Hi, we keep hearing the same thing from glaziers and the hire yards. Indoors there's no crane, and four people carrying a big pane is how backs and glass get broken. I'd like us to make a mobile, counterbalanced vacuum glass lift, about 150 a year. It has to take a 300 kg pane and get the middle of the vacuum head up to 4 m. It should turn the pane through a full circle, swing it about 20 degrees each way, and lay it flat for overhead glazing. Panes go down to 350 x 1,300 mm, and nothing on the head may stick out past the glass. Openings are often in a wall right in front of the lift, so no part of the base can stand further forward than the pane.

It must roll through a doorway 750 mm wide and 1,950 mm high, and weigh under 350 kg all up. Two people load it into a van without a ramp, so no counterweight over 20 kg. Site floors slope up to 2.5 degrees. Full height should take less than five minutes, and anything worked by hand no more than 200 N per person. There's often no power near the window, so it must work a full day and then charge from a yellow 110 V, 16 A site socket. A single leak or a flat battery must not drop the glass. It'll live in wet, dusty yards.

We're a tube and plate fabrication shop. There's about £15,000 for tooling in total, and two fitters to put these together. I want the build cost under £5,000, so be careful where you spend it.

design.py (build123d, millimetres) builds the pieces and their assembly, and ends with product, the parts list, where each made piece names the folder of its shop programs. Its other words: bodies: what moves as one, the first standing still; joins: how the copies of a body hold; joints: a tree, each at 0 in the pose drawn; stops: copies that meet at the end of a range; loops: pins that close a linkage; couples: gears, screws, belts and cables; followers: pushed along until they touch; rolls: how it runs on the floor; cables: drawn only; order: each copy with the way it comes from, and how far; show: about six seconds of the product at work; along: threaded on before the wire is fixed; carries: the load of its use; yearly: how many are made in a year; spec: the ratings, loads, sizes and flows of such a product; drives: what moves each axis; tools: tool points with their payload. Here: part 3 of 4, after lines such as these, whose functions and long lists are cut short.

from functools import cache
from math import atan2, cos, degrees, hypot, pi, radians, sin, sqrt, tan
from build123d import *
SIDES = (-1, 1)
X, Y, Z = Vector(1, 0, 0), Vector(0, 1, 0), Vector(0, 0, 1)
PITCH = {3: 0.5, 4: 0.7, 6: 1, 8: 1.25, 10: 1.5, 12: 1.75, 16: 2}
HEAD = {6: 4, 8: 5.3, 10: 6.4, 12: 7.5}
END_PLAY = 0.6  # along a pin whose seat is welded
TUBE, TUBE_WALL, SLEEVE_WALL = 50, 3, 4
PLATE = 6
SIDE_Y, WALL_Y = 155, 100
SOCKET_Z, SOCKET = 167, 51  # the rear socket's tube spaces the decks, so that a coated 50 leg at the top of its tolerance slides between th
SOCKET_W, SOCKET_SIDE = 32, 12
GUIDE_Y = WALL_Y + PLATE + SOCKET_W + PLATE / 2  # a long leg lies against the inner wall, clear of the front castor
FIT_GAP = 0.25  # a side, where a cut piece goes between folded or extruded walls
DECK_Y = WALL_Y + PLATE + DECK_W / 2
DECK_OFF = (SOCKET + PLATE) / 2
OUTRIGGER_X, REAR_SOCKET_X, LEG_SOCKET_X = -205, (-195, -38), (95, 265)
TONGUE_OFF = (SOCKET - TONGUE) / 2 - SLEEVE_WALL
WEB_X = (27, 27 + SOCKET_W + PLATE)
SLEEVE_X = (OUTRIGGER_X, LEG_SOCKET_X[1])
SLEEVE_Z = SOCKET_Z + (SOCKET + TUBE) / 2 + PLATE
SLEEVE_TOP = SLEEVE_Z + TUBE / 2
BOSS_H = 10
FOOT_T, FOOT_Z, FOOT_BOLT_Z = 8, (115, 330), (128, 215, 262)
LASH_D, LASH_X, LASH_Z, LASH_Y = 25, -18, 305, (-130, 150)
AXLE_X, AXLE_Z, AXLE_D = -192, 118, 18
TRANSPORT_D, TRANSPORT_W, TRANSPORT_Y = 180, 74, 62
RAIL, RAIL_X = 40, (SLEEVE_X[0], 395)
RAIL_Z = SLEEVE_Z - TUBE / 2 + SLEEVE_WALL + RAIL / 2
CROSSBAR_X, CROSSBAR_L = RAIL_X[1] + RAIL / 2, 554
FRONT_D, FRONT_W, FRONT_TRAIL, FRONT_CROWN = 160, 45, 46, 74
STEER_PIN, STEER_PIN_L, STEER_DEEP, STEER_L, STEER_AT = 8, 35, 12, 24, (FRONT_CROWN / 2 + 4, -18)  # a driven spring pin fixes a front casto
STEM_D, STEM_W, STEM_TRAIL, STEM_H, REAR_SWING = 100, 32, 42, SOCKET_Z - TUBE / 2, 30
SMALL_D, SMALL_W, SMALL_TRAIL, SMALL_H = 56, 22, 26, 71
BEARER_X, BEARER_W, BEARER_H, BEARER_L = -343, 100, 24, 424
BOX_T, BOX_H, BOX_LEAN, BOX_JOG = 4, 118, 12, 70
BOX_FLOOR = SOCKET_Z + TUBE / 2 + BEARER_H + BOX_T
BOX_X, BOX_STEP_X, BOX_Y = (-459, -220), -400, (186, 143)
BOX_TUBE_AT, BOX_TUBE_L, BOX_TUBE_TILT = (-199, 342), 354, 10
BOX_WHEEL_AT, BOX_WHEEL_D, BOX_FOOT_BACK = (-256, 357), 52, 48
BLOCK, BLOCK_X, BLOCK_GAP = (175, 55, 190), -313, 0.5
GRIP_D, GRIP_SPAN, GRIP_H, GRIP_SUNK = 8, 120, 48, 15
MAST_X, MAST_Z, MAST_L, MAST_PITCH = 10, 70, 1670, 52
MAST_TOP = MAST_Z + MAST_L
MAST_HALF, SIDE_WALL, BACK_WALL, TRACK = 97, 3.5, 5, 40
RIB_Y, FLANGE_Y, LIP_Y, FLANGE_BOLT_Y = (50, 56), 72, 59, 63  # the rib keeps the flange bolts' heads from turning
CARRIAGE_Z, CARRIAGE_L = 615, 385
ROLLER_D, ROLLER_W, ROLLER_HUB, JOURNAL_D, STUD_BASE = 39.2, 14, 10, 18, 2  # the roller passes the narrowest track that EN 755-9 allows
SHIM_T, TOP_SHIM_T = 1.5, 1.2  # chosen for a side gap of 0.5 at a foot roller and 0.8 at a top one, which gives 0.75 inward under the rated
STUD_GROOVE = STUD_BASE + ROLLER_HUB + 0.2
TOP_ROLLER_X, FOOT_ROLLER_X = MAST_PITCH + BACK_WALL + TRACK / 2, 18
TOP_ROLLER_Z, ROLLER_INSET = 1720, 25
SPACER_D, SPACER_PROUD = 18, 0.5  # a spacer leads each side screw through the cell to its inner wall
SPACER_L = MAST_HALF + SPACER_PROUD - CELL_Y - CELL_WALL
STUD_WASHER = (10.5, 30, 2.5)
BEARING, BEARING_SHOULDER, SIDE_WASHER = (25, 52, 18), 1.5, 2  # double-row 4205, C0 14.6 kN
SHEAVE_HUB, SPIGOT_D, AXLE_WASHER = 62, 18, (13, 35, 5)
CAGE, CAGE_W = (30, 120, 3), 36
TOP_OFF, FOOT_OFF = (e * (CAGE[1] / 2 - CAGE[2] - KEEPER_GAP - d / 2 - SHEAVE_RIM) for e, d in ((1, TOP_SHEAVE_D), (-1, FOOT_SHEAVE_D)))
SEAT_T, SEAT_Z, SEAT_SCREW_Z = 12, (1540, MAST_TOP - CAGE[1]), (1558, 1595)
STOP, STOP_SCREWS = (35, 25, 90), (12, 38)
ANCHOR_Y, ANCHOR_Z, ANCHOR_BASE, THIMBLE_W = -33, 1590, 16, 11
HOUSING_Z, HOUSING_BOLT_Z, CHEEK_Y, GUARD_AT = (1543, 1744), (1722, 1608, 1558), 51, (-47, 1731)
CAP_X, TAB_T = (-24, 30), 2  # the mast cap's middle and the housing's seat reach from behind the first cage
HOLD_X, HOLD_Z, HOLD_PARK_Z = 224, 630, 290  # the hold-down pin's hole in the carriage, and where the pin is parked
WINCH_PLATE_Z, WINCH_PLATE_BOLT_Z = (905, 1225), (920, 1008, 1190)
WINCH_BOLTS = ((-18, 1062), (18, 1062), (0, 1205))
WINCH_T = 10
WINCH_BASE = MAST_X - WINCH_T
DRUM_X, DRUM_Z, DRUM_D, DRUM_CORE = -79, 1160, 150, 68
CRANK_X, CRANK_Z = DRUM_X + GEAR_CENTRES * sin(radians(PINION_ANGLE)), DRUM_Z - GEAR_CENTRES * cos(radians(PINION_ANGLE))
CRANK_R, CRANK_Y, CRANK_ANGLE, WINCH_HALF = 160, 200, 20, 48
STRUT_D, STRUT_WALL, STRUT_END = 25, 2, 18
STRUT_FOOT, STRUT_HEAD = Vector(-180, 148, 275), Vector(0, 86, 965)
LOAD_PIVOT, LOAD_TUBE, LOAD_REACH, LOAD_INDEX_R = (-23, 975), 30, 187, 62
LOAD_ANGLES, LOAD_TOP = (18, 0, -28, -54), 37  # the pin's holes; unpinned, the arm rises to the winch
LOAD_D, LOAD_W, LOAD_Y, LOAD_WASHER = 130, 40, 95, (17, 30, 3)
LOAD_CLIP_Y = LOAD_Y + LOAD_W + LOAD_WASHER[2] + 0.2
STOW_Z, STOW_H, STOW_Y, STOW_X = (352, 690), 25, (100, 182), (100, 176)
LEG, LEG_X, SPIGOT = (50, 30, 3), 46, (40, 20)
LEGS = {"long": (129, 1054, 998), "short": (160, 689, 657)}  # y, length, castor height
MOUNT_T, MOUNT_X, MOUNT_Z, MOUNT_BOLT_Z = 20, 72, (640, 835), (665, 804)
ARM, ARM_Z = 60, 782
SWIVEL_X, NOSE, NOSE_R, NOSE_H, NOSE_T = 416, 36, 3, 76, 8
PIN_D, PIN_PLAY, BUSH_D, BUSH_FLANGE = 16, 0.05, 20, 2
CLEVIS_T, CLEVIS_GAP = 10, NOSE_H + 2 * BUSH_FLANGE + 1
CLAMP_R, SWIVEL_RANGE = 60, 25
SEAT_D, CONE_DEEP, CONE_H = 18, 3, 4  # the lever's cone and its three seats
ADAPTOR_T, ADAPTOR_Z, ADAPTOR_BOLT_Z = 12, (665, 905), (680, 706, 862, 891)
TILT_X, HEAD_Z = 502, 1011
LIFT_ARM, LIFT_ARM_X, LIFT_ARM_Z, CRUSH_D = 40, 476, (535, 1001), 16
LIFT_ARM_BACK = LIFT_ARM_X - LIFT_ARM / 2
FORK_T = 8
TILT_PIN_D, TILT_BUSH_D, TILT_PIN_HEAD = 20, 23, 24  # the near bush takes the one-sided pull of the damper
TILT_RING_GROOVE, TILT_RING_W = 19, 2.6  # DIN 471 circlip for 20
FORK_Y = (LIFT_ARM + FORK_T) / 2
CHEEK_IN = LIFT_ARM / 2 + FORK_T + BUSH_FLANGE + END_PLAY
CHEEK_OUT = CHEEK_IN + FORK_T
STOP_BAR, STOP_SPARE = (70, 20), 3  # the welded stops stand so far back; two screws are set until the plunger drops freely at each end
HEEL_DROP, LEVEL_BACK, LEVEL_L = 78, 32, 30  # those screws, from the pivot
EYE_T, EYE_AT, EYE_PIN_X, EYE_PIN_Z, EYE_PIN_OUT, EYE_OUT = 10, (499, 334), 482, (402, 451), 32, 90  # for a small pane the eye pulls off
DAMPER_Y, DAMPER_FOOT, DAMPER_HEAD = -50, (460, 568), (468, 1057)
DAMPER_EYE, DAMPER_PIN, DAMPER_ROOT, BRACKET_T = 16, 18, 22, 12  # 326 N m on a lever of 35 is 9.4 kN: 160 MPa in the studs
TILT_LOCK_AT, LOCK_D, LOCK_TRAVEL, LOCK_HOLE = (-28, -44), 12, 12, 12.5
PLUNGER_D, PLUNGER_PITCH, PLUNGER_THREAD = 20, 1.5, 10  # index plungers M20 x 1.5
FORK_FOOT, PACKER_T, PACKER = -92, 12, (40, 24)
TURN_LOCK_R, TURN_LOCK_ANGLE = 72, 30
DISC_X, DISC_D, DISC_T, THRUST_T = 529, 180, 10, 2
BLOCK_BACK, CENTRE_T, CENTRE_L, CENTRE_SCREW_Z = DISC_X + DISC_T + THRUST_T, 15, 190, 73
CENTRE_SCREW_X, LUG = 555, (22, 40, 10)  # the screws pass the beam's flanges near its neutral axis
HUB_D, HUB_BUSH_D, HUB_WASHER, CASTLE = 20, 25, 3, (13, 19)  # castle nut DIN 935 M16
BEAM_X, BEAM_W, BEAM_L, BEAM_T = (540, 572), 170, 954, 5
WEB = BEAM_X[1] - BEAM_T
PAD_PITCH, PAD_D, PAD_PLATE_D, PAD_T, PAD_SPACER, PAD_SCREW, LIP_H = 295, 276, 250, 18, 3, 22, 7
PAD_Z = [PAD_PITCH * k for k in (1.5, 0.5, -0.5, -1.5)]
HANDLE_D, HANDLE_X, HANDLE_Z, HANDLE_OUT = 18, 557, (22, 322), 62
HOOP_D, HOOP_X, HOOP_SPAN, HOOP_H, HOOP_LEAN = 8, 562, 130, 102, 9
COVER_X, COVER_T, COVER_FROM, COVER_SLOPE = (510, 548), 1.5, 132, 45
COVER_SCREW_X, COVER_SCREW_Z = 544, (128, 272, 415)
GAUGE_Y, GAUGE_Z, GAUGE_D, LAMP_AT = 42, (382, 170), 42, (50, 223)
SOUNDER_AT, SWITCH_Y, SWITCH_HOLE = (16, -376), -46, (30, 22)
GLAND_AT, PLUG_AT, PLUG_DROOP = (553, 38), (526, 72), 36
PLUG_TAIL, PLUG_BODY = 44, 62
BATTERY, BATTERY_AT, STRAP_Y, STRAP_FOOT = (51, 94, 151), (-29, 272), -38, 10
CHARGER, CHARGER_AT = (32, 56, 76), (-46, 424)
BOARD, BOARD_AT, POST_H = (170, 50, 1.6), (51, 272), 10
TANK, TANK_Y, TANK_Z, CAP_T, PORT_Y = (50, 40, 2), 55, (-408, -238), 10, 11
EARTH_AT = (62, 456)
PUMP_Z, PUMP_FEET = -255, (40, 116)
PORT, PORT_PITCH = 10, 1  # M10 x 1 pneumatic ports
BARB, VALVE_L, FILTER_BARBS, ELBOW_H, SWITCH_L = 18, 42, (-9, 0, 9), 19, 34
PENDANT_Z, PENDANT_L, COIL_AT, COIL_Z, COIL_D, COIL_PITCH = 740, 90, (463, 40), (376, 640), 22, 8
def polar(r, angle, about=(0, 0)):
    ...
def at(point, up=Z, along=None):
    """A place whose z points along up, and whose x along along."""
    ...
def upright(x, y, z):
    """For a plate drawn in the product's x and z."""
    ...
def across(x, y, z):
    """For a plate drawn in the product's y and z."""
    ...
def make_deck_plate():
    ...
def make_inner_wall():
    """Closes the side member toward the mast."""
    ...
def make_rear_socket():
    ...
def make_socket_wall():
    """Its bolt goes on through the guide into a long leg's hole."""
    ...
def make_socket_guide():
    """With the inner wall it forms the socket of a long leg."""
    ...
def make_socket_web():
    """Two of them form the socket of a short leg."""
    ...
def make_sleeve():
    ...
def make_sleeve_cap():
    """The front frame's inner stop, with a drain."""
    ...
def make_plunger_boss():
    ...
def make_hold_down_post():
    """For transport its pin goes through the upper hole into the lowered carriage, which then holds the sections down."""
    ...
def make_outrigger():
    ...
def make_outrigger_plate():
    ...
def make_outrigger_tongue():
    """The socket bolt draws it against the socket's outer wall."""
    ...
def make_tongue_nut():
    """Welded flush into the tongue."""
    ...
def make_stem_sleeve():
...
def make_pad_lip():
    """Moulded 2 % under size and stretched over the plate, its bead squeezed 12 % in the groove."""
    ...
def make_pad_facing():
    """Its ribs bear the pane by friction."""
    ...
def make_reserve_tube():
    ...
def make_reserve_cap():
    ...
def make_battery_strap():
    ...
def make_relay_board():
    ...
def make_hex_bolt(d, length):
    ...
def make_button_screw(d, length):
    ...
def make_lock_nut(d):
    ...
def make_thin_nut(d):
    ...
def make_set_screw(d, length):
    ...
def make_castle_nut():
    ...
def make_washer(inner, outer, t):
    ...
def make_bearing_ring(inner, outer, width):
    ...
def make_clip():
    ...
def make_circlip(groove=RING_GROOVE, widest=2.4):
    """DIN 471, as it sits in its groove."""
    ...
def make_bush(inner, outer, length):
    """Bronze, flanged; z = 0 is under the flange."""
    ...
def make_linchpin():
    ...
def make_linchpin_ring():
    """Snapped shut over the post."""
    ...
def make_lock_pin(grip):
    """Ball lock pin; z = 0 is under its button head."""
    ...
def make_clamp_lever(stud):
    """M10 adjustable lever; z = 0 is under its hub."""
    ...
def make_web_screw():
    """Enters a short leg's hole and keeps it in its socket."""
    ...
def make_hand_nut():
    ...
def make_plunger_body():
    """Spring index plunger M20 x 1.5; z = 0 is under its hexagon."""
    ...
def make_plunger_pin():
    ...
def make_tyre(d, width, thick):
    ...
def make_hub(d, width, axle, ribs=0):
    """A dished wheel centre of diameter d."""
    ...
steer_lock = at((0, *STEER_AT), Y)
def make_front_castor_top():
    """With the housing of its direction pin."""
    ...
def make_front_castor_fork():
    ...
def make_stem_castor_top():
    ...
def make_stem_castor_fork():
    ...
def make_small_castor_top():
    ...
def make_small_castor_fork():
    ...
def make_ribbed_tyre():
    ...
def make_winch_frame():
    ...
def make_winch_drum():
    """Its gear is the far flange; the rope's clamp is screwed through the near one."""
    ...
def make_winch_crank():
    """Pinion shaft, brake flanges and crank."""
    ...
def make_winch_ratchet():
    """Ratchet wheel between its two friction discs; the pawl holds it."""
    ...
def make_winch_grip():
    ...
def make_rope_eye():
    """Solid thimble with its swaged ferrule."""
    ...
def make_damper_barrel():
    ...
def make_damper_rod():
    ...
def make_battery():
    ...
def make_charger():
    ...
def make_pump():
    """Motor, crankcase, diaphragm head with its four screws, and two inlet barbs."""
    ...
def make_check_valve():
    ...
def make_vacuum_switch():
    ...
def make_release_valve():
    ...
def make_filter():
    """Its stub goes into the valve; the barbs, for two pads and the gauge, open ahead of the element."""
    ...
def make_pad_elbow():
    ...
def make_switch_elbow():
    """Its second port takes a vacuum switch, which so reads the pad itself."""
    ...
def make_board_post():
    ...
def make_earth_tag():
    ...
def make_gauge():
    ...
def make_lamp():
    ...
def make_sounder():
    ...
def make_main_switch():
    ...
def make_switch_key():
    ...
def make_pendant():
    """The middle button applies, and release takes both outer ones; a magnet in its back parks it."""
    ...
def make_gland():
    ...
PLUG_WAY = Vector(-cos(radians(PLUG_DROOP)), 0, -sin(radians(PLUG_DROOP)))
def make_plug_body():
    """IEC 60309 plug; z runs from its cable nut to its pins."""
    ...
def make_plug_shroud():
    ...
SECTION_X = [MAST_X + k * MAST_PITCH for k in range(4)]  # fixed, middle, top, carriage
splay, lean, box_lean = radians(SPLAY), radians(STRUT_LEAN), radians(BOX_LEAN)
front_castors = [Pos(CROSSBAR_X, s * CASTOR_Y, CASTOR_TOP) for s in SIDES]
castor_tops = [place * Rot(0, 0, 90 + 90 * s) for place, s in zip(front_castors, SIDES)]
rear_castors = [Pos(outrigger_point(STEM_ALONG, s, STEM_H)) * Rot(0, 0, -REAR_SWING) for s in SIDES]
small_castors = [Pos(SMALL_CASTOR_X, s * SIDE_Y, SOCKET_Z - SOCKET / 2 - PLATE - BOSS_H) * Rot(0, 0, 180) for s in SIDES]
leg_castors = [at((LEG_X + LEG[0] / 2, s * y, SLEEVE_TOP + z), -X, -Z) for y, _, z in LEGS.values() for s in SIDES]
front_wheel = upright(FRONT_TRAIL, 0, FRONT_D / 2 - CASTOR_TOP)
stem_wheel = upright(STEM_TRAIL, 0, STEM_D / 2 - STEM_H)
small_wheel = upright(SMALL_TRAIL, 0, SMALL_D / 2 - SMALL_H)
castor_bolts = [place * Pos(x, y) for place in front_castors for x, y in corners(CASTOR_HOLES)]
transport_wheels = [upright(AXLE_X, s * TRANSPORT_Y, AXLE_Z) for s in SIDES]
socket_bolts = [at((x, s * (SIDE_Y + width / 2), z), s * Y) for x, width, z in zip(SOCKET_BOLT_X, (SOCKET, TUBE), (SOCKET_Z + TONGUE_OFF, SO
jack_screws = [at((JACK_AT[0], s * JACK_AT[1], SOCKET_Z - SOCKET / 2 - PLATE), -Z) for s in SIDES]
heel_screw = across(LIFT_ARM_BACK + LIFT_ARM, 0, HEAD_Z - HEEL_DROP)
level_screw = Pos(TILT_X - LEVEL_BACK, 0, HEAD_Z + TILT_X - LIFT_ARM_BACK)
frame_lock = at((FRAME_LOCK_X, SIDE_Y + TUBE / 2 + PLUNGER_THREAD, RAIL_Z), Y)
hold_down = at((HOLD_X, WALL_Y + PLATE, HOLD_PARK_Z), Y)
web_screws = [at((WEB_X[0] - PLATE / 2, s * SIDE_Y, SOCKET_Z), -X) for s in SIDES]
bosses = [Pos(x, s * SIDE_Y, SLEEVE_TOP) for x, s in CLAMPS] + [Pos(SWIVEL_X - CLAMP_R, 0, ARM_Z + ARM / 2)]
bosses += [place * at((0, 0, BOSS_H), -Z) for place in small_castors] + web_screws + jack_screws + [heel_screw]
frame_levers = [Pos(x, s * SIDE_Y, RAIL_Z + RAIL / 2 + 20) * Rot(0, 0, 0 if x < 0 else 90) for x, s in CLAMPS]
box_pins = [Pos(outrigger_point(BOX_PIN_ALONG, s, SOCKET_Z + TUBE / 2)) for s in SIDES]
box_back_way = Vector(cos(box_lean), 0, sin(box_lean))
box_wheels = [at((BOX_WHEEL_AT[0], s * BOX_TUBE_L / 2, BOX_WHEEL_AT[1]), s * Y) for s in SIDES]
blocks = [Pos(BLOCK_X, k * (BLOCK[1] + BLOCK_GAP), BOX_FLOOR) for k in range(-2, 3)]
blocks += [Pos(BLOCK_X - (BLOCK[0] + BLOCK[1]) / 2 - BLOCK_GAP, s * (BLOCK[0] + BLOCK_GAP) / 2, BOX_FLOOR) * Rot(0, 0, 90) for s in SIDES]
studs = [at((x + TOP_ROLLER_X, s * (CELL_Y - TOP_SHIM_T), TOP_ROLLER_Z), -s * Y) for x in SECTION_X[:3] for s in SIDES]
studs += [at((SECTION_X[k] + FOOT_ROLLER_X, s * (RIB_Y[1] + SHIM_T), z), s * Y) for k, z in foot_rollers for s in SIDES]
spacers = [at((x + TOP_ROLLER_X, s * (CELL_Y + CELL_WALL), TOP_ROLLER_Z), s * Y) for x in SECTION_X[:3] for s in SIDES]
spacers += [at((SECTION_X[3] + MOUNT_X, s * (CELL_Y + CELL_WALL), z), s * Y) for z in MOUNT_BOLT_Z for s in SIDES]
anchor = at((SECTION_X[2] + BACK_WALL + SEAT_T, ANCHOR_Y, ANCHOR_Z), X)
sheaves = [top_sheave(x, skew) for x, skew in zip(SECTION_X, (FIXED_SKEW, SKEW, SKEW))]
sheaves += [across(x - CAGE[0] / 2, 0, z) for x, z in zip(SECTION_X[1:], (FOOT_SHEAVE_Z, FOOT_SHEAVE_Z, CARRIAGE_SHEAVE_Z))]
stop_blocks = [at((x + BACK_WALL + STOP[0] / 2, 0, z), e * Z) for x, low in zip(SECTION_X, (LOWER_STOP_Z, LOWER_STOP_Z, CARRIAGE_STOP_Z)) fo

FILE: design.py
flange_bolts = [(z, t) for heights, t in ((FOOT_BOLT_Z, FOOT_T), (STOW_Z, PLATE), (WINCH_PLATE_BOLT_Z, WINCH_T), (HOUSING_BOLT_Z, PLATE)) for z in heights]
flip = Rot(180, 0, 0)

strut_out = {s: Vector(0, s * cos(lean), sin(lean)) for s in SIDES}
strut_foot = {s: Vector(STRUT_FOOT.X, s * STRUT_FOOT.Y, STRUT_FOOT.Z) for s in SIDES}
strut_head = {s: Vector(STRUT_HEAD.X, s * STRUT_HEAD.Y, STRUT_HEAD.Z) for s in SIDES}
load_way = Vector(-cos(radians(LOAD_ANGLES[0])), 0, sin(radians(LOAD_ANGLES[0])))
load_pivot = Vector(LOAD_PIVOT[0], 0, LOAD_PIVOT[1])
load_index, load_axle, load_half = load_pivot + load_way * LOAD_INDEX_R, load_pivot + load_way * LOAD_REACH, LOAD_TUBE / 2 + FIT_GAP + PLATE
loading_wheels = [at(load_axle + Y * s * (LOAD_Y + LOAD_W / 2), -Y) for s in SIDES]
drum, crank = upright(DRUM_X, 0, DRUM_Z), upright(CRANK_X, 0, CRANK_Z)

SECTOR_Z = ARM_Z + NOSE_H / 2 + BUSH_FLANGE
swivel_pin = at((SWIVEL_X, 0, SECTOR_Z + CLEVIS_T), -Z)
damper_foot, damper_head = Vector(DAMPER_FOOT[0], DAMPER_Y, DAMPER_FOOT[1]), Vector(DAMPER_HEAD[0], DAMPER_Y, DAMPER_HEAD[1])
damper_way = (damper_head - damper_foot).normalized()
damper = at(damper_foot, damper_way, Y.cross(damper_way))
LOCK_Y = FORK_Y + FORK_T / 2 + PACKER_T
tilt_lock = at((TILT_X + TILT_LOCK_AT[0], LOCK_Y + PLUNGER_THREAD, HEAD_Z + TILT_LOCK_AT[1]), Y)
turn_lock = at((DISC_X, *polar(TURN_LOCK_R, TURN_LOCK_ANGLE, (0, HEAD_Z))), -X)
LOCKS = {"tilt lock": tilt_lock, "turn lock": turn_lock, "frame lock": frame_lock}
swivel_clamp = Pos(SWIVEL_X - CLAMP_R, 0, SECTOR_Z + CLEVIS_T)
hub = across(DISC_X, 0, HEAD_Z)


def on_web(y, z, lift=0, along=None):
    """On the inside of the beam's web, z toward the covers."""
    return at((WEB - lift, y, HEAD_Z + z), -X, along)


pads = [across(BEAM_X[1] + PAD_SPACER, 0, HEAD_Z + z) for z in PAD_Z]
pad_elbows = [on_web(0, z, 0, Vector(0, s, -1 if z > 0 else 1).normalized()) for z, s in zip(PAD_Z, (1, -1, -1, 1))]
vacuum_switches = [on_web(0, z, ELBOW_H) for z in PAD_Z[2:]]
pendant = at((LIFT_ARM_X, LIFT_ARM / 2, PENDANT_Z), Y)
lower_cover = at((COVER_X[0], 0, HEAD_Z), X, -Y)
main_switch = lower_cover * switch_seat().location
plug = at((*PLUG_AT, HEAD_Z + BEAM_L / 2 + PLUG_TAIL), PLUG_WAY)
hoop_way = {e: Vector(-sin(radians(HOOP_LEAN)), 0, e * cos(radians(HOOP_LEAN))) for e in SIDES}

TANK_X = WEB - TANK[0] / 2


def port(s, end):
    """The port of one reserve at its upper (1) or lower (-1) end; the upper one lies further out."""
    return at((TANK_X, s * (TANK_Y + end * PORT_Y), HEAD_Z + TANK_Z[end > 0] + end * CAP_T), end * Z)


if __name__ == "__main__":
    assembly = Compound(children=[
        upright(MAST_X - FOOT_T - TUBE / 2, 0, SOCKET_Z) * make_cross_tube(),  # Cross tube-1
        *[upright(0, s * (WALL_Y + PLATE / 2), SOCKET_Z) * make_inner_wall() for s in SIDES],  # Inner wall
        *[at((0, s * DECK_Y, SOCKET_Z + e * DECK_OFF), s * Z) * make_deck_plate() for e in SIDES for s in SIDES],  # Deck plate
        *[at((REAR_SOCKET_X[0], s * SIDE_Y, SOCKET_Z), X, Y) * make_rear_socket() for s in SIDES],  # Rear socket
        *[upright(0, s * (SIDE_Y + (TUBE - SOCKET_SIDE) / 2), SOCKET_Z) * make_socket_wall() for s in SIDES],  # Socket wall
        *[upright(0, s * GUIDE_Y, SOCKET_Z) * make_socket_guide() for s in SIDES],  # Socket guide
        *[at((x, s * SIDE_Y, SOCKET_Z), X, s * Y) * make_socket_web() for x in WEB_X for s in SIDES],  # Socket web
        *[across(SLEEVE_X[0], s * SIDE_Y, SLEEVE_Z) * make_sleeve() for s in SIDES],  # Sleeve
        *[across(SLEEVE_X[0] - SLEEVE_WALL / 2, s * SIDE_Y, SLEEVE_Z) * make_sleeve_cap() for s in SIDES],  # Sleeve cap
        frame_lock * flip * make_plunger_boss(),  # Plunger boss-1
        upright(HOLD_X, WALL_Y + PLATE / 2, HOLD_PARK_Z) * make_hold_down_post(),  # Hold down post-1
        hold_down * make_lock_pin(20),  # Hold down pin-1
        *[at(outrigger_point(0, s, SOCKET_Z), (-cos(splay), s * sin(splay), 0), Vector(sin(splay), s * cos(splay), 0)) * make_outrigger() for s in SIDES],  # Outrigger
        *[across(OUTRIGGER_X + PLATE / 2, s * SIDE_Y, SOCKET_Z) * make_outrigger_plate() for s in SIDES],  # Outrigger plate
        *[at((OUTRIGGER_X + PLATE, s * (SIDE_Y + TONGUE_OFF), SOCKET_Z + TONGUE_OFF), X, s * Y) * make_outrigger_tongue() for s in SIDES],  # Outrigger tongue
        across(MAST_X - FOOT_T / 2, 0, SOCKET_Z) * make_mast_foot(),  # Mast foot-1
        at((LASH_X, 0, LASH_Z), Y) * make_lashing_boss(),  # Lashing boss-1
        at((LASH_X, LASH_Y[0], LASH_Z), Y) * make_lashing_bar(),  # Lashing bar-1
        Pos(LASH_X, LASH_Y[1] - LOAD_TUBE / 2, LASH_Z - 20) * make_lashing_post(),  # Lashing post-1
        Pos(-120, SIDE_Y, SLEEVE_TOP) * make_tow_socket(),  # Tow socket-1
        *[place * make_clamp_boss() for place in bosses],  # Clamp boss
        *[at((MAST_X + 4, s * WALL_Y, SLEEVE_TOP - 5), s * Z) * make_leg_shelf() for s in SIDES],  # Leg shelf
        *[Pos(LEG_X, s * y, SLEEVE_TOP) * make_leg_spigot() for y, _, _ in LEGS.values() for s in SIDES],  # Leg spigot
        *[at(strut_foot[s] + strut_out[s] * (STRUT_WALL + PLATE / 2), strut_out[s] * -s) * make_strut_lug() for s in SIDES],  # Strut lug
        *[place * make_box_pin() for place in box_pins],  # Box pin
        *[place * make_hex_bolt(12, 20) for place in socket_bolts[:2]],  # Socket bolt
        *[place * make_hex_bolt(12, 50) for place in socket_bolts[2:]],  # Leg bolt
        *[place * Pos(0, 0, -SLEEVE_WALL) * flip * make_tongue_nut() for place in socket_bolts[:2]],  # Tongue nut
        *[place * Pos(0, 0, BOSS_H) * make_web_screw() for place in web_screws],  # Web screw
        *[place * Pos(0, 0, BOSS_H) * make_hex_bolt(10, 20) for place in jack_screws],  # Jack screw
        at((AXLE_X, 0, AXLE_Z), Y) * make_transport_axle(),  # Transport axle-1
        at((AXLE_X, 0, AXLE_Z), Y) * make_wheel_spacer(),  # Wheel spacer-1
        *[place * make_hub(TRANSPORT_D - 32, TRANSPORT_W, AXLE_D + 0.15) for place in transport_wheels],  # Transport hub
        *[place * make_ribbed_tyre() for place in transport_wheels],  # Transport tyre
        *[at((AXLE_X, s * (WALL_Y + PLATE + END_PLAY), AXLE_Z), s * Y, Z) * make_clip() for s in SIDES],  # Axle clip
        *[across(RAIL_X[0], s * SIDE_Y, RAIL_Z) * make_front_rail() for s in SIDES],  # Front rail
        upright(CROSSBAR_X, 0, RAIL_Z) * make_crossbar(),  # Crossbar-1
        *[place * Pos(0, 0, PLATE / 2) * make_castor_plate() for place in front_castors],  # Castor plate
        *[place * make_clamp_lever(20) for place in frame_levers],  # Frame lever
        *[place * make_front_castor_top() for place in castor_tops],  # Front castor top
        *[place * steer_lock * Pos(0, 0, STEER_L - STEER_PIN_L) * make_washer(5, STEER_PIN, STEER_PIN_L) for place in castor_tops],  # Castor lock pin
        *[place * make_front_castor_fork() for place in front_castors],  # Front castor fork
        *[place * front_wheel * make_hub(FRONT_D - 22, FRONT_W, 12) for place in front_castors],  # Front hub
        *[place * front_wheel * make_tyre(FRONT_D, FRONT_W - 2, 11) for place in front_castors],  # Front tyre
        *[place * Pos(0, 0, -4) * flip * make_hex_bolt(8, 20) for place in castor_bolts],  # Castor bolt
        *[place * Pos(0, 0, PLATE) * make_lock_nut(8) for place in castor_bolts],  # Castor nut
        *[place * make_stem_sleeve() for place in rear_castors + leg_castors],  # Stem sleeve
        *[place * make_stem_castor_top() for place in rear_castors + leg_castors],  # Stem castor top
        *[place * make_stem_castor_fork() for place in rear_castors + leg_castors],  # Stem castor fork
        *[place * stem_wheel * make_hub(STEM_D - 26, STEM_W, 10) for place in rear_castors + leg_castors],  # Stem hub
        *[place * stem_wheel * make_tyre(STEM_D, STEM_W - 2, 13) for place in rear_castors + leg_castors[:2]],  # Grey tyre
        *[place * stem_wheel * make_tyre(STEM_D, STEM_W - 2, 13) for place in leg_castors[2:]],  # Green tyre
        *[place * Pos(0, 0, TUBE) * make_lock_nut(12) for place in rear_castors + leg_castors[2:]],  # Stem nut
        *[place * Pos(0, 0, LEG[0]) * make_hand_nut() for place in leg_castors[:2]],  # Hand nut
        *[place * make_small_castor_top() for place in small_castors],  # Small castor top
        *[place * make_small_castor_fork() for place in small_castors],  # Small castor fork
        *[place * small_wheel * make_hub(SMALL_D - 12, SMALL_W, 7) for place in small_castors],  # Small hub
        *[place * small_wheel * make_tyre(SMALL_D, SMALL_W - 2, 6) for place in small_castors],  # Small tyre
        Pos(BEARER_X, 0, SOCKET_Z + TUBE / 2) * make_box_bearer(),  # Box bearer-1
        Pos(BEARER_X, 0, BOX_FLOOR - BOX_T / 2) * make_box_floor(),  # Box floor-1
        Pos(BEARER_X, 0, BOX_FLOOR) * make_box_side_near(),  # Near box side-1
        Pos(BEARER_X, 0, BOX_FLOOR) * make_box_side_far(),  # Far box side-1
        at(Vector(BOX_X[0], 0, BOX_FLOOR) - box_back_way * BOX_T / 2, box_back_way) * make_box_back(),  # Box back-1
        across(BOX_X[1] - BOX_T / 2, 0, BOX_FLOOR) * make_box_front(),  # Box front-1
        upright(BOX_TUBE_AT[0], 0, BOX_TUBE_AT[1]) * Rot(0, 0, -BOX_TUBE_TILT) * make_box_tube(),  # Box tube-1
        *[upright(BOX_TUBE_AT[0], s * (BOX_Y[1] + BOX_T), BOX_TUBE_AT[1]) * make_box_post() for s in SIDES],  # Box post
        *[at((BOX_TUBE_AT[0] - BOX_FOOT_BACK, s * (BOX_Y[1] + BOX_T / 2), BOX_FLOOR + 12), s * Y) * make_box_foot() for s in SIDES],  # Box foot
        *[upright(BOX_TUBE_AT[0], s * (BOX_TUBE_L - BOX_T) / 2, BOX_TUBE_AT[1]) * make_box_bracket() for s in SIDES],  # Box bracket
        *[place * Pos(0, 0, -BOX_T - 9) * make_hub(BOX_WHEEL_D, 18, 8) for place in box_wheels],  # Box roller
        *[place * make_hex_bolt(8, 35) for place in box_wheels],  # Box roller bolt
        *[place * Pos(0, 0, -BOX_T - 18) * flip * make_lock_nut(8) for place in box_wheels],  # Box roller nut
        *[place * Pos(0, 0, BEARER_H + 3) * make_linchpin() for place in box_pins],  # Linchpin
        *[place * Pos(0, 0, BEARER_H + 3) * make_linchpin_ring() for place in box_pins],  # Linchpin ring
        *[place * make_ballast_block() for place in blocks],  # Ballast block
        *[place * Pos(0, 0, BLOCK[2] - GRIP_SUNK) * make_ballast_handle() for place in blocks],  # Ballast handle
        Pos(MAST_X, 0, MAST_Z) * make_fixed_section(),  # Fixed section-1
        *[Pos(x, 0, MAST_Z) * make_moving_section() for x in SECTION_X[1:3]],  # Moving section
        Pos(SECTION_X[3], 0, CARRIAGE_Z) * make_carriage(),  # Carriage-1
        *[place * make_roller_stud() for place in studs],  # Roller stud
        *[place * Pos(0, 0, -SHIM_T) * make_washer(10.5, 24, SHIM_T) for place in studs[6:]],  # Roller shim
        *[place * Pos(0, 0, -TOP_SHIM_T) * make_washer(10.5, 24, TOP_SHIM_T) for place in studs[:6]],  # Top shim
        *[place * Pos(0, 0, STUD_BASE) * make_guide_roller() for place in studs],  # Guide roller
        *[place * Pos(0, 0, STUD_GROOVE) * make_circlip() for place in studs],  # Roller clip
        *[place * make_cell_spacer() for place in spacers],  # Cell spacer
        *[place * Pos(0, 0, SPACER_L + t) * make_hex_bolt(10, 40) for place, t in zip(spacers, [TAB_T] * 2 + [STUD_WASHER[2]] * 4)],  # Top stud screw
        *[place * Pos(0, 0, RIB_Y[0] - RIB_Y[1] - SHIM_T) * flip * make_hex_bolt(10, 20) for place in studs[6:]],  # Stud screw
        *[upright(MAST_X + TOP_ROLLER_X, s * (MAST_HALF + SPACER_PROUD + TAB_T / 2), TOP_ROLLER_Z) * make_roller_tab() for s in SIDES],  # Roller tab
        *[place * Pos(0, 0, SPACER_L) * make_washer(*STUD_WASHER) for place in spacers[2:6]],  # Stud washer
        anchor * make_anchor_stud(),  # Anchor stud-1
        anchor * Pos(0, 0, ANCHOR_GROOVE) * make_clip(),  # Anchor clip-1
        anchor * Pos(0, 0, -BACK_WALL - SEAT_T) * flip * make_hex_bolt(10, 30),  # Anchor screw-1
        anchor * Pos(0, 0, ANCHOR_BASE) * make_rope_eye(),  # Rope eye-1
        *[place * Pos(0, -TOP_OFF) * Rot(0, 90, 0) * make_sheave_cage() for place in sheaves[:3]],  # Sheave cage
        *[place * Pos(0, -FOOT_OFF) * Rot(0, 90, 0) * make_foot_cage() for place in sheaves[3:]],  # Foot cage
        *[place * make_top_sheave() for place in sheaves[:3]],  # Top sheave
        *[place * make_foot_sheave() for place in sheaves[3:]],  # Foot sheave
        *[place * Pos(0, 0, -BEARING[2] / 2) * make_bearing_ring(35.6, *BEARING[1:]) for place in sheaves],  # Bearing outer ring
        *[place * Pos(0, 0, -BEARING[2] / 2) * make_bearing_ring(BEARING[0], 35.4, BEARING[2]) for place in sheaves],  # Bearing inner ring
        *[place * turn * Pos(0, 0, BEARING[2] / 2) * make_washer(BEARING[0] + 0.1, 35, SIDE_WASHER) for place in sheaves for turn in (flip, Rot())],  # Side washer
        *[place * flip * make_top_axle() for place in sheaves[:3]],  # Top axle
        *[place * flip * Pos(0, 0, (CAGE[0] + END_PLAY) / 2) * Rot(0, 0, 90) * make_clip() for place in sheaves[:3]],  # Sheave clip
        *[place * make_foot_axle() for place in sheaves[3:]],  # Foot axle
        *[place * Pos(0, 0, CAGE[0] / 2 + BACK_WALL) * make_washer(*AXLE_WASHER) for place in sheaves[3:]],  # Axle washer
        *[place * Pos(0, 0, CAGE[0] / 2 + BACK_WALL + AXLE_WASHER[2]) * make_hex_bolt(12, 20) for place in sheaves[3:]],  # Axle screw
        *[across(x + BACK_WALL + SEAT_T / 2, 0, SEAT_Z[1]) * make_cage_seat() for x in SECTION_X[1:3]],  # Cage seat
        *[at((x, 0, z), -X) * make_hex_bolt(10, 20) for x in SECTION_X[1:3] for z in SEAT_SCREW_Z],  # Seat screw
        *[place * make_stop_block() for place in stop_blocks],  # Stop block
        *[place * at((-STOP[0] / 2 - BACK_WALL, 0, z), -X) * make_hex_bolt(10, 20) for place in stop_blocks for z in STOP_SCREWS],  # Stop screw
        across(MAST_X - PLATE / 2, 0, SEAT_Z[1]) * make_housing_plate(),  # Housing plate-1
        Pos(MAST_X, 0, SEAT_Z[1] - SEAT_T / 2) * make_housing_seat(),  # Housing seat-1
        Pos(MAST_X, 0, MAST_TOP) * make_mast_cap(),  # Mast cap-1
        *[upright(MAST_X - PLATE, s * CHEEK_Y, SEAT_Z[1]) * make_housing_cheek() for s in SIDES],  # Housing cheek
        upright(GUARD_AT[0], 0, GUARD_AT[1]) * make_guard_tube(),  # Guard tube-1
        upright(GUARD_AT[0], -CHEEK_Y - BOX_T / 2, GUARD_AT[1]) * make_hex_bolt(8, 120),  # Guard bolt-1
        at((GUARD_AT[0], CHEEK_Y + BOX_T / 2, GUARD_AT[1]), Y) * make_lock_nut(8),  # Guard nut-1
        *[across(MAST_X + BACK_WALL, s * FLANGE_BOLT_Y, z) * Rot(0, 0, 90) * make_hex_bolt(8, 25) for z, _ in flange_bolts for s in SIDES],  # Flange bolt
        *[at((MAST_X - t, s * FLANGE_BOLT_Y, z), -X) * make_lock_nut(8) for z, t in flange_bolts for s in SIDES],  # Flange nut
        across(MAST_X - WINCH_T / 2, 0, STRUT_HEAD.Z) * make_winch_plate(),  # Winch plate-1
        *[at(strut_head[s] - strut_out[s] * (STRUT_WALL + WINCH_T / 2), strut_out[s]) * make_strut_pad() for s in SIDES],  # Strut pad
        *[at(strut_foot[s], strut_head[s] - strut_foot[s], strut_out[s]) * make_strut() for s in SIDES],  # Strut
        *[at(strut_head[s] + strut_out[s] * STRUT_WALL, strut_out[s]) * make_washer(10.5, 20, 2) for s in SIDES],  # Strut washer
        *[at(strut_head[s] + strut_out[s] * (STRUT_WALL + 2), strut_out[s]) * make_hex_bolt(10, 16) for s in SIDES],  # Strut screw
        *[at(strut_foot[s] + strut_out[s] * (STRUT_WALL + PLATE), strut_out[s]) * make_hex_bolt(10, 25) for s in SIDES],  # Strut bolt
        *[at(strut_foot[s] - strut_out[s] * STRUT_WALL, -strut_out[s]) * make_lock_nut(10) for s in SIDES],  # Strut nut
        drum * make_winch_frame(),  # Winch frame-1
        drum * make_winch_drum(),  # Winch drum-1
        crank * make_winch_crank(),  # Winch crank-1
        crank * make_winch_ratchet(),  # Winch ratchet-1
        crank * Pos(*polar(CRANK_R, 90 + CRANK_ANGLE), CRANK_Y + 7) * make_winch_grip(),  # Winch grip-1
        *[at((WINCH_BASE - 4, y, z), -X) * make_hex_bolt(10, 16) for y, z in WINCH_BOLTS],  # Winch screw
        *[at(load_pivot + Y * s * (load_half - PLATE / 2), -Y) * make_quadrant() for s in SIDES],  # Quadrant
        at(load_pivot, load_way, Y) * make_loading_arm(),  # Loading arm-1
        at(load_axle, Y) * make_loading_axle(),  # Loading axle-1
        *[place * make_hub(LOAD_D - 20, LOAD_W, 16, 8) for place in loading_wheels],  # Loading hub
        *[place * make_tyre(LOAD_D, LOAD_W - 2, 10) for place in loading_wheels],  # Loading tyre
        *[at(load_axle + Y * s * (LOAD_Y + LOAD_W + 0.1), s * Y) * make_washer(*LOAD_WASHER) for s in SIDES],  # Loading washer
        *[at(load_axle + Y * s * LOAD_CLIP_Y, s * Y) * make_clip() for s in SIDES],  # Loading clip
        at(load_pivot - Y * (load_half + 1), -Y) * make_lanyard_tab(),  # Lanyard tab-1
        at(load_pivot - Y * (load_half + 2), -Y) * make_hex_bolt(10, 60),  # Loading pivot bolt-1
        at(load_pivot + Y * load_half, Y) * make_lock_nut(10),  # Loading pivot nut-1
        at(load_index - Y * load_half, -Y) * make_lock_pin(45),  # Loading lock pin-1
        *[across(MAST_X - PLATE / 2, 0, z) * make_stowage_bar() for z in STOW_Z],  # Stowage bar
        *[at((MAST_X, 0, z), s * Z) * make_stowage_loop() for z in STOW_Z for s in SIDES],  # Stowage loop
        *[Pos(LEG_X, s * LEGS["long"][0], SLEEVE_TOP) * make_long_leg() for s in SIDES],  # Long leg
        *[Pos(LEG_X, s * LEGS["short"][0], SLEEVE_TOP) * make_short_leg() for s in SIDES],  # Short leg
        across(SECTION_X[3] + MOUNT_X, 0, ARM_Z) * make_arm_mount(),  # Arm mount-1
        *[place * Pos(0, 0, SPACER_L) * make_hex_bolt(10, 40) for place in spacers[6:]],  # Mount screw
        across(ARM_ROOT, 0, ARM_Z) * make_arm_tube(),  # Arm tube-1
        across(ARM_END + NOSE_T / 2, 0, ARM_Z) * make_nose_plate(),  # Nose plate-1
        Pos(SWIVEL_X, 0, ARM_Z) * make_swivel_boss(),  # Swivel boss-1
        *[at((SWIVEL_X, 0, ARM_Z + e * NOSE_H / 2), e * Z) * make_bush(PIN_D, BUSH_D, 20) for e in SIDES],  # Swivel bush
        swivel_clamp * make_swivel_cone(),  # Swivel cone-1
        swivel_clamp * Pos(0, 0, CONE_H) * Rot(0, 0, 180) * make_clamp_lever(25),  # Swivel lever-1
        Pos(SWIVEL_X, 0, SECTOR_Z + CLEVIS_T / 2) * make_sector_plate(),  # Sector plate-1
        Pos(SWIVEL_X, 0, SECTOR_Z - CLEVIS_GAP - CLEVIS_T / 2) * make_clevis_plate(),  # Clevis plate-1
        across(LIFT_ARM_BACK - ADAPTOR_T / 2, 0, ARM_Z) * make_adaptor_plate(),  # Adaptor plate-1
        swivel_pin * make_swivel_pin(),  # Swivel pin-1
        swivel_pin * Pos(0, 0, SWIVEL_GRIP) * make_washer(13, 24, 2.5),  # Swivel washer-1
        swivel_pin * Pos(0, 0, SWIVEL_GRIP + 2.5) * make_lock_nut(12),  # Swivel nut-1
        Pos(LIFT_ARM_X, 0, LIFT_ARM_Z[0]) * make_lifting_arm(),  # Lifting arm-1
        *[across(LIFT_ARM_X, 0, z) * make_crush_sleeve() for z in ADAPTOR_BOLT_Z],  # Crush sleeve
        *[across(LIFT_ARM_BACK + LIFT_ARM, 0, z) * make_button_screw(10, 65) for z in ADAPTOR_BOLT_Z],  # Adaptor bolt
        *[at((LIFT_ARM_BACK - ADAPTOR_T, 0, z), -X) * make_lock_nut(10) for z in ADAPTOR_BOLT_Z],  # Adaptor nut
        *[upright(TILT_X, s * FORK_Y, HEAD_Z) * make_fork_plate() for s in SIDES],  # Fork plate
        *[at((TILT_X, s * (FORK_Y + FORK_T / 2), HEAD_Z), s * Y) * make_bush(TILT_PIN_D, TILT_BUSH_D, FORK_T) for s in SIDES],  # Tilt bush
        *[upright(LIFT_ARM_X, s * ((EYE_T + PLATE) / 2 + FIT_GAP), LIFT_ARM_Z[0]) * make_eye_cheek() for s in SIDES],  # Eye cheek
        upright(EYE_AT[0], 0, EYE_AT[1]) * make_lifting_eye(),  # Lifting eye-1
        *[upright(EYE_PIN_X, -EYE_T / 2 - FIT_GAP - PLATE, z) * make_lock_pin(25) for z in EYE_PIN_Z],  # Eye pin
        upright(TILT_X + PACKER_AT[0], LOCK_Y - PACKER_T / 2, HEAD_Z + PACKER_AT[1]) * make_lock_packer(),  # Lock packer-1
        upright(TILT_X, LOCK_Y + PLUNGER_THREAD / 2, HEAD_Z) * make_lock_plate(),  # Lock plate-1
        upright(DAMPER_FOOT[0], -(LIFT_ARM + BRACKET_T) / 2, DAMPER_FOOT[1]) * make_damper_bracket(),  # Damper bracket-1
        upright(DAMPER_FOOT[0], -LIFT_ARM / 2, DAMPER_FOOT[1]) * make_damper_foot_stud(),  # Damper foot stud-1
        upright(DAMPER_HEAD[0], -CHEEK_IN, DAMPER_HEAD[1]) * make_damper_head_stud(),  # Damper head stud-1
        damper * make_damper_barrel(),  # Damper barrel-1
        damper * make_damper_rod(),  # Damper rod-1
        *[at(point - Y * (DAMPER_EYE / 2 + END_PLAY), -Y) * make_clip() for point in (damper_foot, damper_head)],  # Damper clip
        upright(TILT_X, -CHEEK_IN - FORK_T / 2, HEAD_Z) * make_tilt_cheek(),  # Tilt cheek-1
        upright(TILT_X, CHEEK_IN + FORK_T / 2, HEAD_Z) * make_lock_cheek(),  # Lock cheek-1

        upright(DISC_X - STOP_BAR[0] / 2, 0, HEAD_Z + TILT_X - LIFT_ARM_BACK + STOP_SPARE + STOP_BAR[1] / 2) * make_tilt_stop(),  # Tilt stop-1
        level_screw * Pos(0, 0, LEVEL_L) * make_set_screw(12, LEVEL_L),  # Level screw-1
        level_screw * Pos(0, 0, STOP_SPARE + STOP_BAR[1]) * make_thin_nut(12),  # Level nut-1
        across(DISC_X - HEAD[10], 0, HEAD_Z - HEEL_DROP) * make_hex_bolt(10, 30),  # Heel screw-1
        heel_screw * Pos(0, 0, BOSS_H) * make_thin_nut(10),  # Heel nut-1
        hub * Pos(0, 0, DISC_T / 2) * make_slewing_disc(),  # Slewing disc-1
        hub * make_hub_axle(),  # Hub axle-1
        at((TILT_X, -CHEEK_OUT, HEAD_Z), Y) * make_tilt_pin(),  # Tilt pin-1
        at((TILT_X, CHEEK_OUT + END_PLAY, HEAD_Z), Y, -Z) * make_circlip(TILT_RING_GROOVE, TILT_RING_W),  # Tilt clip-1
        *[place * make_plunger_body() for place in LOCKS.values()],  # Plunger body
        *[place * make_plunger_pin() for place in LOCKS.values()],  # Plunger pin
        hub * Pos(0, 0, DISC_T + THRUST_T / 2) * make_thrust_washer(),  # Thrust washer-1
        hub * Pos(0, 0, HUB_L) * make_washer(17, 30, HUB_WASHER),  # Hub washer-1
        hub * Pos(0, 0, HUB_L + HUB_WASHER) * make_castle_nut(),  # Hub nut-1
        hub * at((-HUB_PIN_L / 2, 0, HUB_PIN_AT), X) * make_washer(2.4, HUB_PIN_D, HUB_PIN_L),  # Hub pin-1
        across(BLOCK_BACK + CENTRE_T / 2, 0, HEAD_Z) * make_centre_block(),  # Centre block-1
        *[upright(BLOCK_BACK, s * (LUG_Y + LUG[2] / 2), HEAD_Z + e * CENTRE_SCREW_Z) * make_centre_lug() for e in SIDES for s in SIDES],  # Centre lug
        across(BLOCK_BACK + CENTRE_T, 0, HEAD_Z) * make_bush(HUB_D, HUB_BUSH_D, CENTRE_T),  # Hub bush-1
        across(WEB, 0, HEAD_Z) * make_beam(),  # Beam-1
        *[at((CENTRE_SCREW_X, s * BEAM_W / 2, HEAD_Z + e * CENTRE_SCREW_Z), s * Y) * make_button_screw(8, 16) for e in SIDES for s in SIDES],  # Centre screw
        *[Pos(WEB, 0, HEAD_Z + e * (BEAM_L - BEAM_T) / 2) * make_beam_cap() for e in SIDES],  # Beam cap
        *[at((HOOP_X, 0, HEAD_Z + e * (BEAM_L / 2 - HOOP_D / 2 * hoop_way[e].X)), hoop_way[e], Y) * make_guard_hoop() for e in SIDES],  # Guard hoop
        *[at((HANDLE_X, s * BEAM_W / 2, HEAD_Z + e * sum(HANDLE_Z) / 2), s * Y, Z) * make_side_handle() for e in SIDES for s in SIDES],  # Side handle
        *[at((HANDLE_X, s * (BEAM_W / 2 - BEAM_T), HEAD_Z + e * z), -s * Y) * make_button_screw(6, 16) for e in SIDES for z in HANDLE_Z for s in SIDES],  # Handle screw
        *[place * Pos(0, 0, -PAD_SPACER / 2) * make_pad_spacer() for place in pads],  # Pad spacer
        *[place * make_pad_plate() for place in pads],  # Pad plate
        *[place * make_pad_lip() for place in pads],  # Pad lip
        *[place * Pos(0, 0, PAD_T) * make_pad_facing() for place in pads],  # Pad facing
        *[on_web(y, z) * make_button_screw(8, 16) for y, z in PAD_SCREWS],  # Pad screw
        *[place * make_pad_elbow() for place in pad_elbows[:2]],  # Pad elbow
        *[place * make_switch_elbow() for place in pad_elbows[2:]],  # Switch elbow
        *[Pos(TANK_X, s * TANK_Y, HEAD_Z + TANK_Z[0]) * make_reserve_tube() for s in SIDES],  # Reserve tube
        *[at((TANK_X, y, HEAD_Z + z), e * Z) * make_reserve_cap() for (y, z), e in zip(TANK_SCREWS, (1, -1, -1, 1))],  # Reserve cap
        *[across(BEAM_X[1], y, HEAD_Z + z) * make_button_screw(4, 12) for y, z in TANK_SCREWS],  # Reserve screw
        *[port(s, -1) * Rot(0, 0, 90 * s) * make_check_valve() for s in SIDES],  # Check valve
        *[place * make_vacuum_switch() for place in vacuum_switches],  # Vacuum switch
        *[port(s, 1) * make_release_valve() for s in SIDES],  # Release valve
        *[port(s, 1) * Pos(0, 0, VALVE_L) * make_filter() for s in SIDES],  # Filter
        on_web(0, PUMP_Z, 0, -Y) * make_pump(),  # Vacuum pump-1
        *[on_web(y, z, 3) * make_button_screw(4, 8) for y, z in PUMP_SCREWS],  # Pump screw
        on_web(*BATTERY_AT, 0, Z) * make_battery(),  # Battery-1
        on_web(STRAP_Y, BATTERY_AT[1], 0, Z) * make_battery_strap(),  # Battery strap-1
        *[on_web(y, z, COVER_T) * make_button_screw(4, 8) for y, z in STRAP_SCREWS],  # Strap screw
        on_web(*CHARGER_AT, 0, -Y) * make_charger(),  # Charger-1
        *[on_web(y, z, 2) * make_button_screw(4, 8) for y, z in CHARGER_SCREWS],  # Charger screw
        on_web(*EARTH_AT, 0, -Y) * make_earth_tag(),  # Earth tag-1
        on_web(*EARTH_AT, 1) * make_button_screw(4, 8),  # Earth screw-1
        *[on_web(y, z) * make_board_post() for y, z in BOARD_POSTS],  # Board post
        on_web(*BOARD_AT, POST_H, Z) * make_relay_board(),  # Relay board-1
        *[on_web(y, z, POST_H + BOARD[2]) * make_button_screw(3, 6) for y, z in BOARD_POSTS],  # Board screw
        across(COVER_X[0], 0, HEAD_Z) * make_upper_cover(),  # Upper cover-1
        lower_cover * make_lower_cover(),  # Lower cover-1
        *[at((COVER_SCREW_X, s * (BEAM_W / 2 + COVER_T), HEAD_Z + e * z), s * Y) * make_button_screw(4, 8) for e in SIDES for z in COVER_SCREW_Z for s in SIDES],  # Cover screw
        *[at((COVER_X[0], GAUGE_Y, HEAD_Z + z), -X) * make_gauge() for z in GAUGE_Z],  # Gauge
        at((COVER_X[0], LAMP_AT[0], HEAD_Z + LAMP_AT[1]), -X) * make_lamp(),  # Warning lamp-1
        at((COVER_X[0], SOUNDER_AT[0], HEAD_Z + SOUNDER_AT[1]), -X) * make_sounder(),  # Sounder-1
        main_switch * make_main_switch(),  # Main switch-1
        main_switch * Pos(-7, 0, 2) * make_switch_key(),  # Green key-1
        main_switch * Pos(7, 0, 2) * make_switch_key(),  # Red key-1
        *[at((*GLAND_AT, HEAD_Z + e * BEAM_L / 2), e * Z) * make_gland() for e in SIDES],  # Gland
        plug * make_plug_body(),  # Plug body-1
        plug * Pos(0, 0, PLUG_BODY) * make_plug_shroud(),  # Plug shroud-1
        pendant * make_pendant(),  # Pendant-1
    ])


# ---------------------------------------------------------------- the product

GREY, BLACK, YELLOW, RED, ZINC = "#3b444d paint", "#17181a paint", "#f4b30c paint", "#d93a30 paint", "zinc steel"
S235, S355, C45, FREE = "mild steel S235", "structural steel S355", "steel C45", "free-cutting steel 11SMnPb30"


def thread(male, d, start, end, pitch=None):
    return {"male": male, "d": d, "pitch": pitch or PITCH[d], "from": list(start), "to": list(end)}


def made(material, finish, *names):
    return {name: {"folder": name.lower().replace(" ", "_"), "material": material, "finish": finish} for name in names}


def standard(kind, *names):
    return {name: {"bought": kind} for name in names}


def unit(kind, name, finish, material, grams, *threads):
    return {name: {"bought": kind, "finish": finish, "material": material, "grams": grams, **({"threads": list(threads)} if threads else {})}}


def stub(length, d=PORT, pitch=PORT_PITCH):
    return thread(True, d, (0, 0, 0), (0, 0, -length), pitch)


FRONT_CASTOR, STEM_CASTOR, SMALL_CASTOR = "swivel castor 160 mm, 400 kg, polyurethane, side brake, direction lock bored 8 for a fixed pin", "stem swivel castor 100 mm, M12, 200 kg", "stem swivel castor 56 mm, M10, with brake"
WINCH, DAMPER = "hand winch 900 kg, spur gear 8.2:1, load-pressure brake, long crank shaft", "hydraulic damper, bore 25, rod 12, stroke 100, 315 bar, with throttle"
PLUNGER, SHEAVE_BEARING = "spring index plunger M20 x 1.5, pin 12", "double-row ball bearing 4205-2RS, 25 x 52 x 18"
MAIN_SWITCH, PLUG = "snap-in on-off switch 12 V 16 A, green and red keys", "plug IEC 60309, 110 V 16 A, two poles and earth"
LINCHPIN = "linchpin 4.5 with spring ring clip"

pieces = {
    **made(S235, GREY, "Socket web", "Lashing boss", "Lashing bar",
           "Lashing post", "Tow socket", "Clamp boss", "Leg shelf", "Leg spigot", "Strut lug", "Box pin", "Castor plate", "Box bearer", "Box floor", "Near box side", "Far box side",
           "Box back", "Box front", "Box tube", "Box post", "Box foot", "Box bracket", "Stem sleeve", "Tongue nut", "Sleeve cap", "Plunger boss", "Hold down post"),
    **made(S355, GREY, "Cross tube", "Inner wall", "Deck plate", "Rear socket", "Socket wall", "Socket guide", "Sleeve", "Outrigger", "Outrigger plate", "Outrigger tongue", "Mast foot", "Front rail", "Crossbar", "Arm mount", "Arm tube", "Nose plate", "Swivel boss", "Short leg"),
    **made(S355, "#33353a paint", "Long leg"),
    **made(S235, RED, "Ballast block", "Ballast handle"),
    **made(S235, BLACK, "Roller tab", "Mast cap", "Housing plate", "Housing seat", "Housing cheek", "Guard tube", "Winch plate", "Strut pad", "Quadrant", "Loading arm", "Loading axle", "Stowage bar",
           "Stowage loop", "Side handle", "Sheave cage", "Foot cage", "Cage seat"),
    **made(S355, BLACK, "Sector plate", "Clevis plate", "Adaptor plate", "Lifting eye", "Pad spacer"),
    **made(S355, YELLOW, "Lifting arm", "Crush sleeve", "Fork plate", "Eye cheek", "Damper bracket", "Damper foot stud", "Damper head stud", "Lock packer", "Lock plate",
           "Tilt cheek", "Lock cheek", "Tilt stop", "Slewing disc", "Hub axle", "Centre block", "Centre lug"),
    **made(S355, YELLOW, "Beam"),  # the cold-forming grade S355MC
    **made(S235, YELLOW, "Beam cap", "Guard hoop", "Reserve tube", "Reserve cap"),
    **made(S235, ZINC, "Strut", "Stop block", "Wheel spacer", "Lanyard tab"),
    **made(C45, ZINC, "Transport axle", "Roller stud", "Anchor stud", "Top sheave", "Foot sheave", "Top axle", "Foot axle", "Swivel pin", "Tilt pin"),
    **made(FREE, ZINC, "Swivel cone", "Cell spacer"),
    **made("aluminium 6061-T6", "aluminium", "Fixed section", "Moving section", "Carriage"),
    **made("aluminium 6061-T6", "#26282c paint", "Pad plate"),
    **made("phenolic laminate", "#6b4a2c plastic", "Guide roller"),
    **made("phosphor bronze", "bronze", "Thrust washer"),
    **made("stainless steel 304", "stainless steel", "Upper cover", "Lower cover", "Battery strap"),
    **made("rubber EPDM", "black rubber", "Pad lip", "Pad facing"),
    **made("FR4", "green plastic", "Relay board"),
    **standard("ISO4017 M12x20", "Socket bolt", "Axle screw"), **standard("ISO4017 M12x50", "Leg bolt"),
    **standard("DIN6799 12", "Axle clip", "Anchor clip", "Loading clip", "Damper clip", "Sheave clip"),
    "Tilt clip": {"bought": "circlip DIN 471, 20 x 1.2", "finish": "blackened steel", "material": "spring steel", "grams": 1.3, "flexible": True},
    "Roller clip": {"bought": "circlip DIN 471, 18 x 1.2", "finish": "blackened steel", "material": "spring steel", "grams": 1.1, "flexible": True},
    **standard("ISO4017 M8x20", "Castor bolt"), **standard("ISO4017 M8x25", "Flange bolt"), **standard("ISO4017 M8x35", "Box roller bolt"),
    **standard("ISO4017 M8x120", "Guard bolt"),
    **standard("ISO7040 M8", "Castor nut", "Box roller nut", "Guard nut", "Flange nut"),
    **standard("ISO7040 M10", "Strut nut", "Loading pivot nut", "Adaptor nut"), **standard("ISO7040 M12", "Stem nut", "Swivel nut"),
    **standard("ISO4017 M10x16", "Strut screw", "Winch screw"), **standard("ISO4017 M10x20", "Seat screw", "Stud screw", "Stop screw", "Jack screw"),
    **standard("ISO4017 M10x25", "Strut bolt"), **standard("ISO4017 M10x40", "Top stud screw", "Mount screw"), **standard("ISO4017 M10x60", "Loading pivot bolt"),
    **standard("ISO4017 M10x30", "Anchor screw", "Heel screw"), **standard("ISO7380 M10x65", "Adaptor bolt"),
    **standard("ISO4026 M12x30", "Level screw"), **standard("ISO4035 M12", "Level nut"), **standard("ISO4035 M10", "Heel nut"),
    **standard("ISO7380 M8x16", "Centre screw", "Pad screw"), **standard("ISO7380 M6x16", "Handle screw"),
    **standard("ISO7380 M4x12", "Reserve screw"), **standard("ISO7380 M4x8", "Pump screw", "Strap screw", "Charger screw", "Earth screw", "Cover screw"), **standard("ISO7380 M3x6", "Board screw"),
    **standard("ISO7089 M10", "Strut washer"), **standard("ISO7089 M12", "Swivel washer"), **standard("ISO7089 M16", "Hub washer", "Loading washer"),
    **standard("GLAND M12", "Gland"),
    **unit(SHEAVE_BEARING, "Bearing outer ring", "steel", "bearing steel 100Cr6", 110), **unit(SHEAVE_BEARING, "Bearing inner ring", "steel", "bearing steel 100Cr6", 55),
    **unit("support washer DIN 988, 25 x 35 x 2", "Side washer", "steel", "steel", 7), **unit("shim washers 10.5 x 24 x 0.5, three as a rule", "Roller shim", ZINC, "steel", 4),
    **unit("shim washers 10.5 x 24, two of 0.5 and one of 0.2 as a rule", "Top shim", ZINC, "steel", 3.5),
    **unit("hardened washer DIN 6340, 13 x 35 x 5", "Axle washer", "blackened steel", "steel", 32), **unit("large washer ISO 7093, 10.5 x 30 x 2.5", "Stud washer", ZINC, "steel", 12),
    **unit("castle nut DIN 935 M16", "Hub nut", ZINC, "steel", 39, thread(False, 16, (0, 0, 0), (0, 0, CASTLE[1]))), **unit("spring pin ISO 8752, 4 x 24", "Hub pin", "blackened steel", "steel", 1.5),
    **unit(FRONT_CASTOR, "Front castor top", ZINC, "steel", 470), **unit(FRONT_CASTOR, "Front castor fork", ZINC, "steel", 1100), **unit("spring pin ISO 8752, 8 x 35", "Castor lock pin", "blackened steel", "steel", 8.4),
    **unit(FRONT_CASTOR, "Front hub", "#eee9dc plastic", "PA6", 600), **unit(FRONT_CASTOR, "Front tyre", "#dd1f22 plastic", "TPU", 270),
    **unit(STEM_CASTOR, "Stem castor top", ZINC, "steel", 330, thread(True, 12, (0, 0, 20), (0, 0, TUBE + 16))), **unit(STEM_CASTOR, "Stem castor fork", ZINC, "steel", 420),
    **unit(STEM_CASTOR, "Stem hub", "black plastic", "PA6", 120), **unit(STEM_CASTOR, "Grey tyre", "#9b9a92 plastic", "TPU", 130), **unit(STEM_CASTOR, "Green tyre", "#2f5a55 plastic", "TPU", 130),
    **unit(SMALL_CASTOR, "Small castor top", ZINC, "steel", 40, thread(True, 10, (0, 0, 0), (0, 0, 15))), **unit(SMALL_CASTOR, "Small castor fork", ZINC, "steel", 130),
    **unit(SMALL_CASTOR, "Small hub", "#c4cccc plastic", "PA6", 30), **unit(SMALL_CASTOR, "Small tyre", "#55585a plastic", "TPU", 25),
    **unit("transport wheel 180 x 70, ribbed rubber", "Transport hub", "#8a8c96 plastic", "PP", 650), **unit("transport wheel 180 x 70, ribbed rubber", "Transport tyre", "black rubber", "rubber", 700),
    **unit("loading wheel 130 x 40", "Loading hub", "black plastic", "PP", 220), **unit("loading wheel 130 x 40", "Loading tyre", "black rubber", "rubber", 170),
    **unit("polyamide roller 52 x 18 with axle sleeve", "Box roller", "#2a3138 plastic", "PA6", 40),
    **unit("adjustable clamping lever M10 x 20", "Frame lever", ZINC, "zinc", 110, stub(20, 10, 1.5)),
    **unit("adjustable clamping lever M10 x 25", "Swivel lever", "black paint", "zinc", 113, stub(25, 10, 1.5)),
    **unit("clamping screw M10 x 25 with a tall hexagon head", "Web screw", ZINC, "steel", 41, stub(25, 10, 1.5)),
    **unit("ball lock pin 8 x 45", "Loading lock pin", ZINC, "stainless steel", 28), **unit("ball lock pin 8 x 20", "Hold down pin", ZINC, "stainless steel", 18),
    **unit("ball lock pin 8 x 25", "Eye pin", ZINC, "stainless steel", 20),
    **unit("long hand nut M12 with cross bar", "Hand nut", "blackened steel", "steel", 65, thread(False, 12, (0, 0, 0), (0, 0, 20))),
    **unit(LINCHPIN, "Linchpin", ZINC, "steel", 6), "Linchpin ring": {"bought": LINCHPIN, "finish": ZINC, "material": "spring steel", "grams": 4, "flexible": True},
    **unit("solid rope thimble for 6 mm, swaged", "Rope eye", ZINC, "steel", 65),
    **unit(WINCH, "Winch frame", ZINC, "steel", 1500), **unit(WINCH, "Winch drum", ZINC, "steel", 2900), **unit(WINCH, "Winch crank", ZINC, "steel", 900),
    **unit(WINCH, "Winch ratchet", "blackened steel", "steel", 80), **unit(WINCH, "Winch grip", "black plastic", "PP", 40),
    **unit("sintered bronze flanged bush 16 x 20 x 22", "Swivel bush", "bronze", "sintered bronze", 22), **unit("solid bronze flanged bush 20 x 23 x 10", "Tilt bush", "bronze", "phosphor bronze", 15),
    **unit("sintered bronze flanged bush 20 x 25 x 17", "Hub bush", "bronze", "sintered bronze", 26),
    **unit(DAMPER, "Damper barrel", "#c3c7c9 paint", "steel", 1700), **unit(DAMPER, "Damper rod", "chrome", "steel", 330),
    **unit(PLUNGER, "Plunger body", ZINC, "steel", 65, stub(PLUNGER_THREAD, PLUNGER_D, PLUNGER_PITCH)), **unit(PLUNGER, "Plunger pin", "blackened steel", "steel", 50),
    **unit("hose elbow M10 x 1, long stub, barb 5", "Pad elbow", "brass", "brass", 28, stub(BEAM_T + PAD_SPACER + 8)),
    **unit("hose elbow M10 x 1, long stub, barb 5, with a port M10 x 1", "Switch elbow", "brass", "brass", 33, stub(BEAM_T + PAD_SPACER + 8),
           thread(False, PORT, (0, 0, ELBOW_H), (0, 0, ELBOW_H - 8), PORT_PITCH)),
    **unit("angle non-return valve M10 x 1, barb 5", "Check valve", "brass", "brass", 30, stub(7)),
    **unit("vacuum switch M10 x 1, pump contact at -650 mbar, changeover at -600 mbar", "Vacuum switch", "black plastic", "brass", 70, stub(7)),
    **unit("bistable 3/2 vacuum valve, two solenoids 12 V 4 W", "Release valve", "aluminium", "aluminium", 150, stub(7),
           thread(False, PORT, (0, 0, VALVE_L), (0, 0, VALVE_L - 9), PORT_PITCH)),
    **unit("vacuum filter M10 x 1 with water trap, three barbs", "Filter", "brass", "brass", 75, stub(7)),
    **unit("diaphragm vacuum pump 12 V 36 W, 28 l/min", "Vacuum pump", "#4a4d52 plastic", "aluminium", 750),
    **unit("sealed lead battery 12 V 6.4 Ah, 151 x 51 x 94", "Battery", "black plastic", "ABS", 1950),
    **unit("battery charger 110 V to 12 V 1 A, fused", "Charger", "black plastic", "ABS", 200),
    **unit("serrated earth ring terminal M4", "Earth tag", "brass", "brass", 1),
    **unit("hexagon spacer M3 x 10, male and female", "Board post", "brass", "brass", 2, stub(4.5, 3, 0.5), thread(False, 3, (0, 0, POST_H), (0, 0, POST_H - 6))),
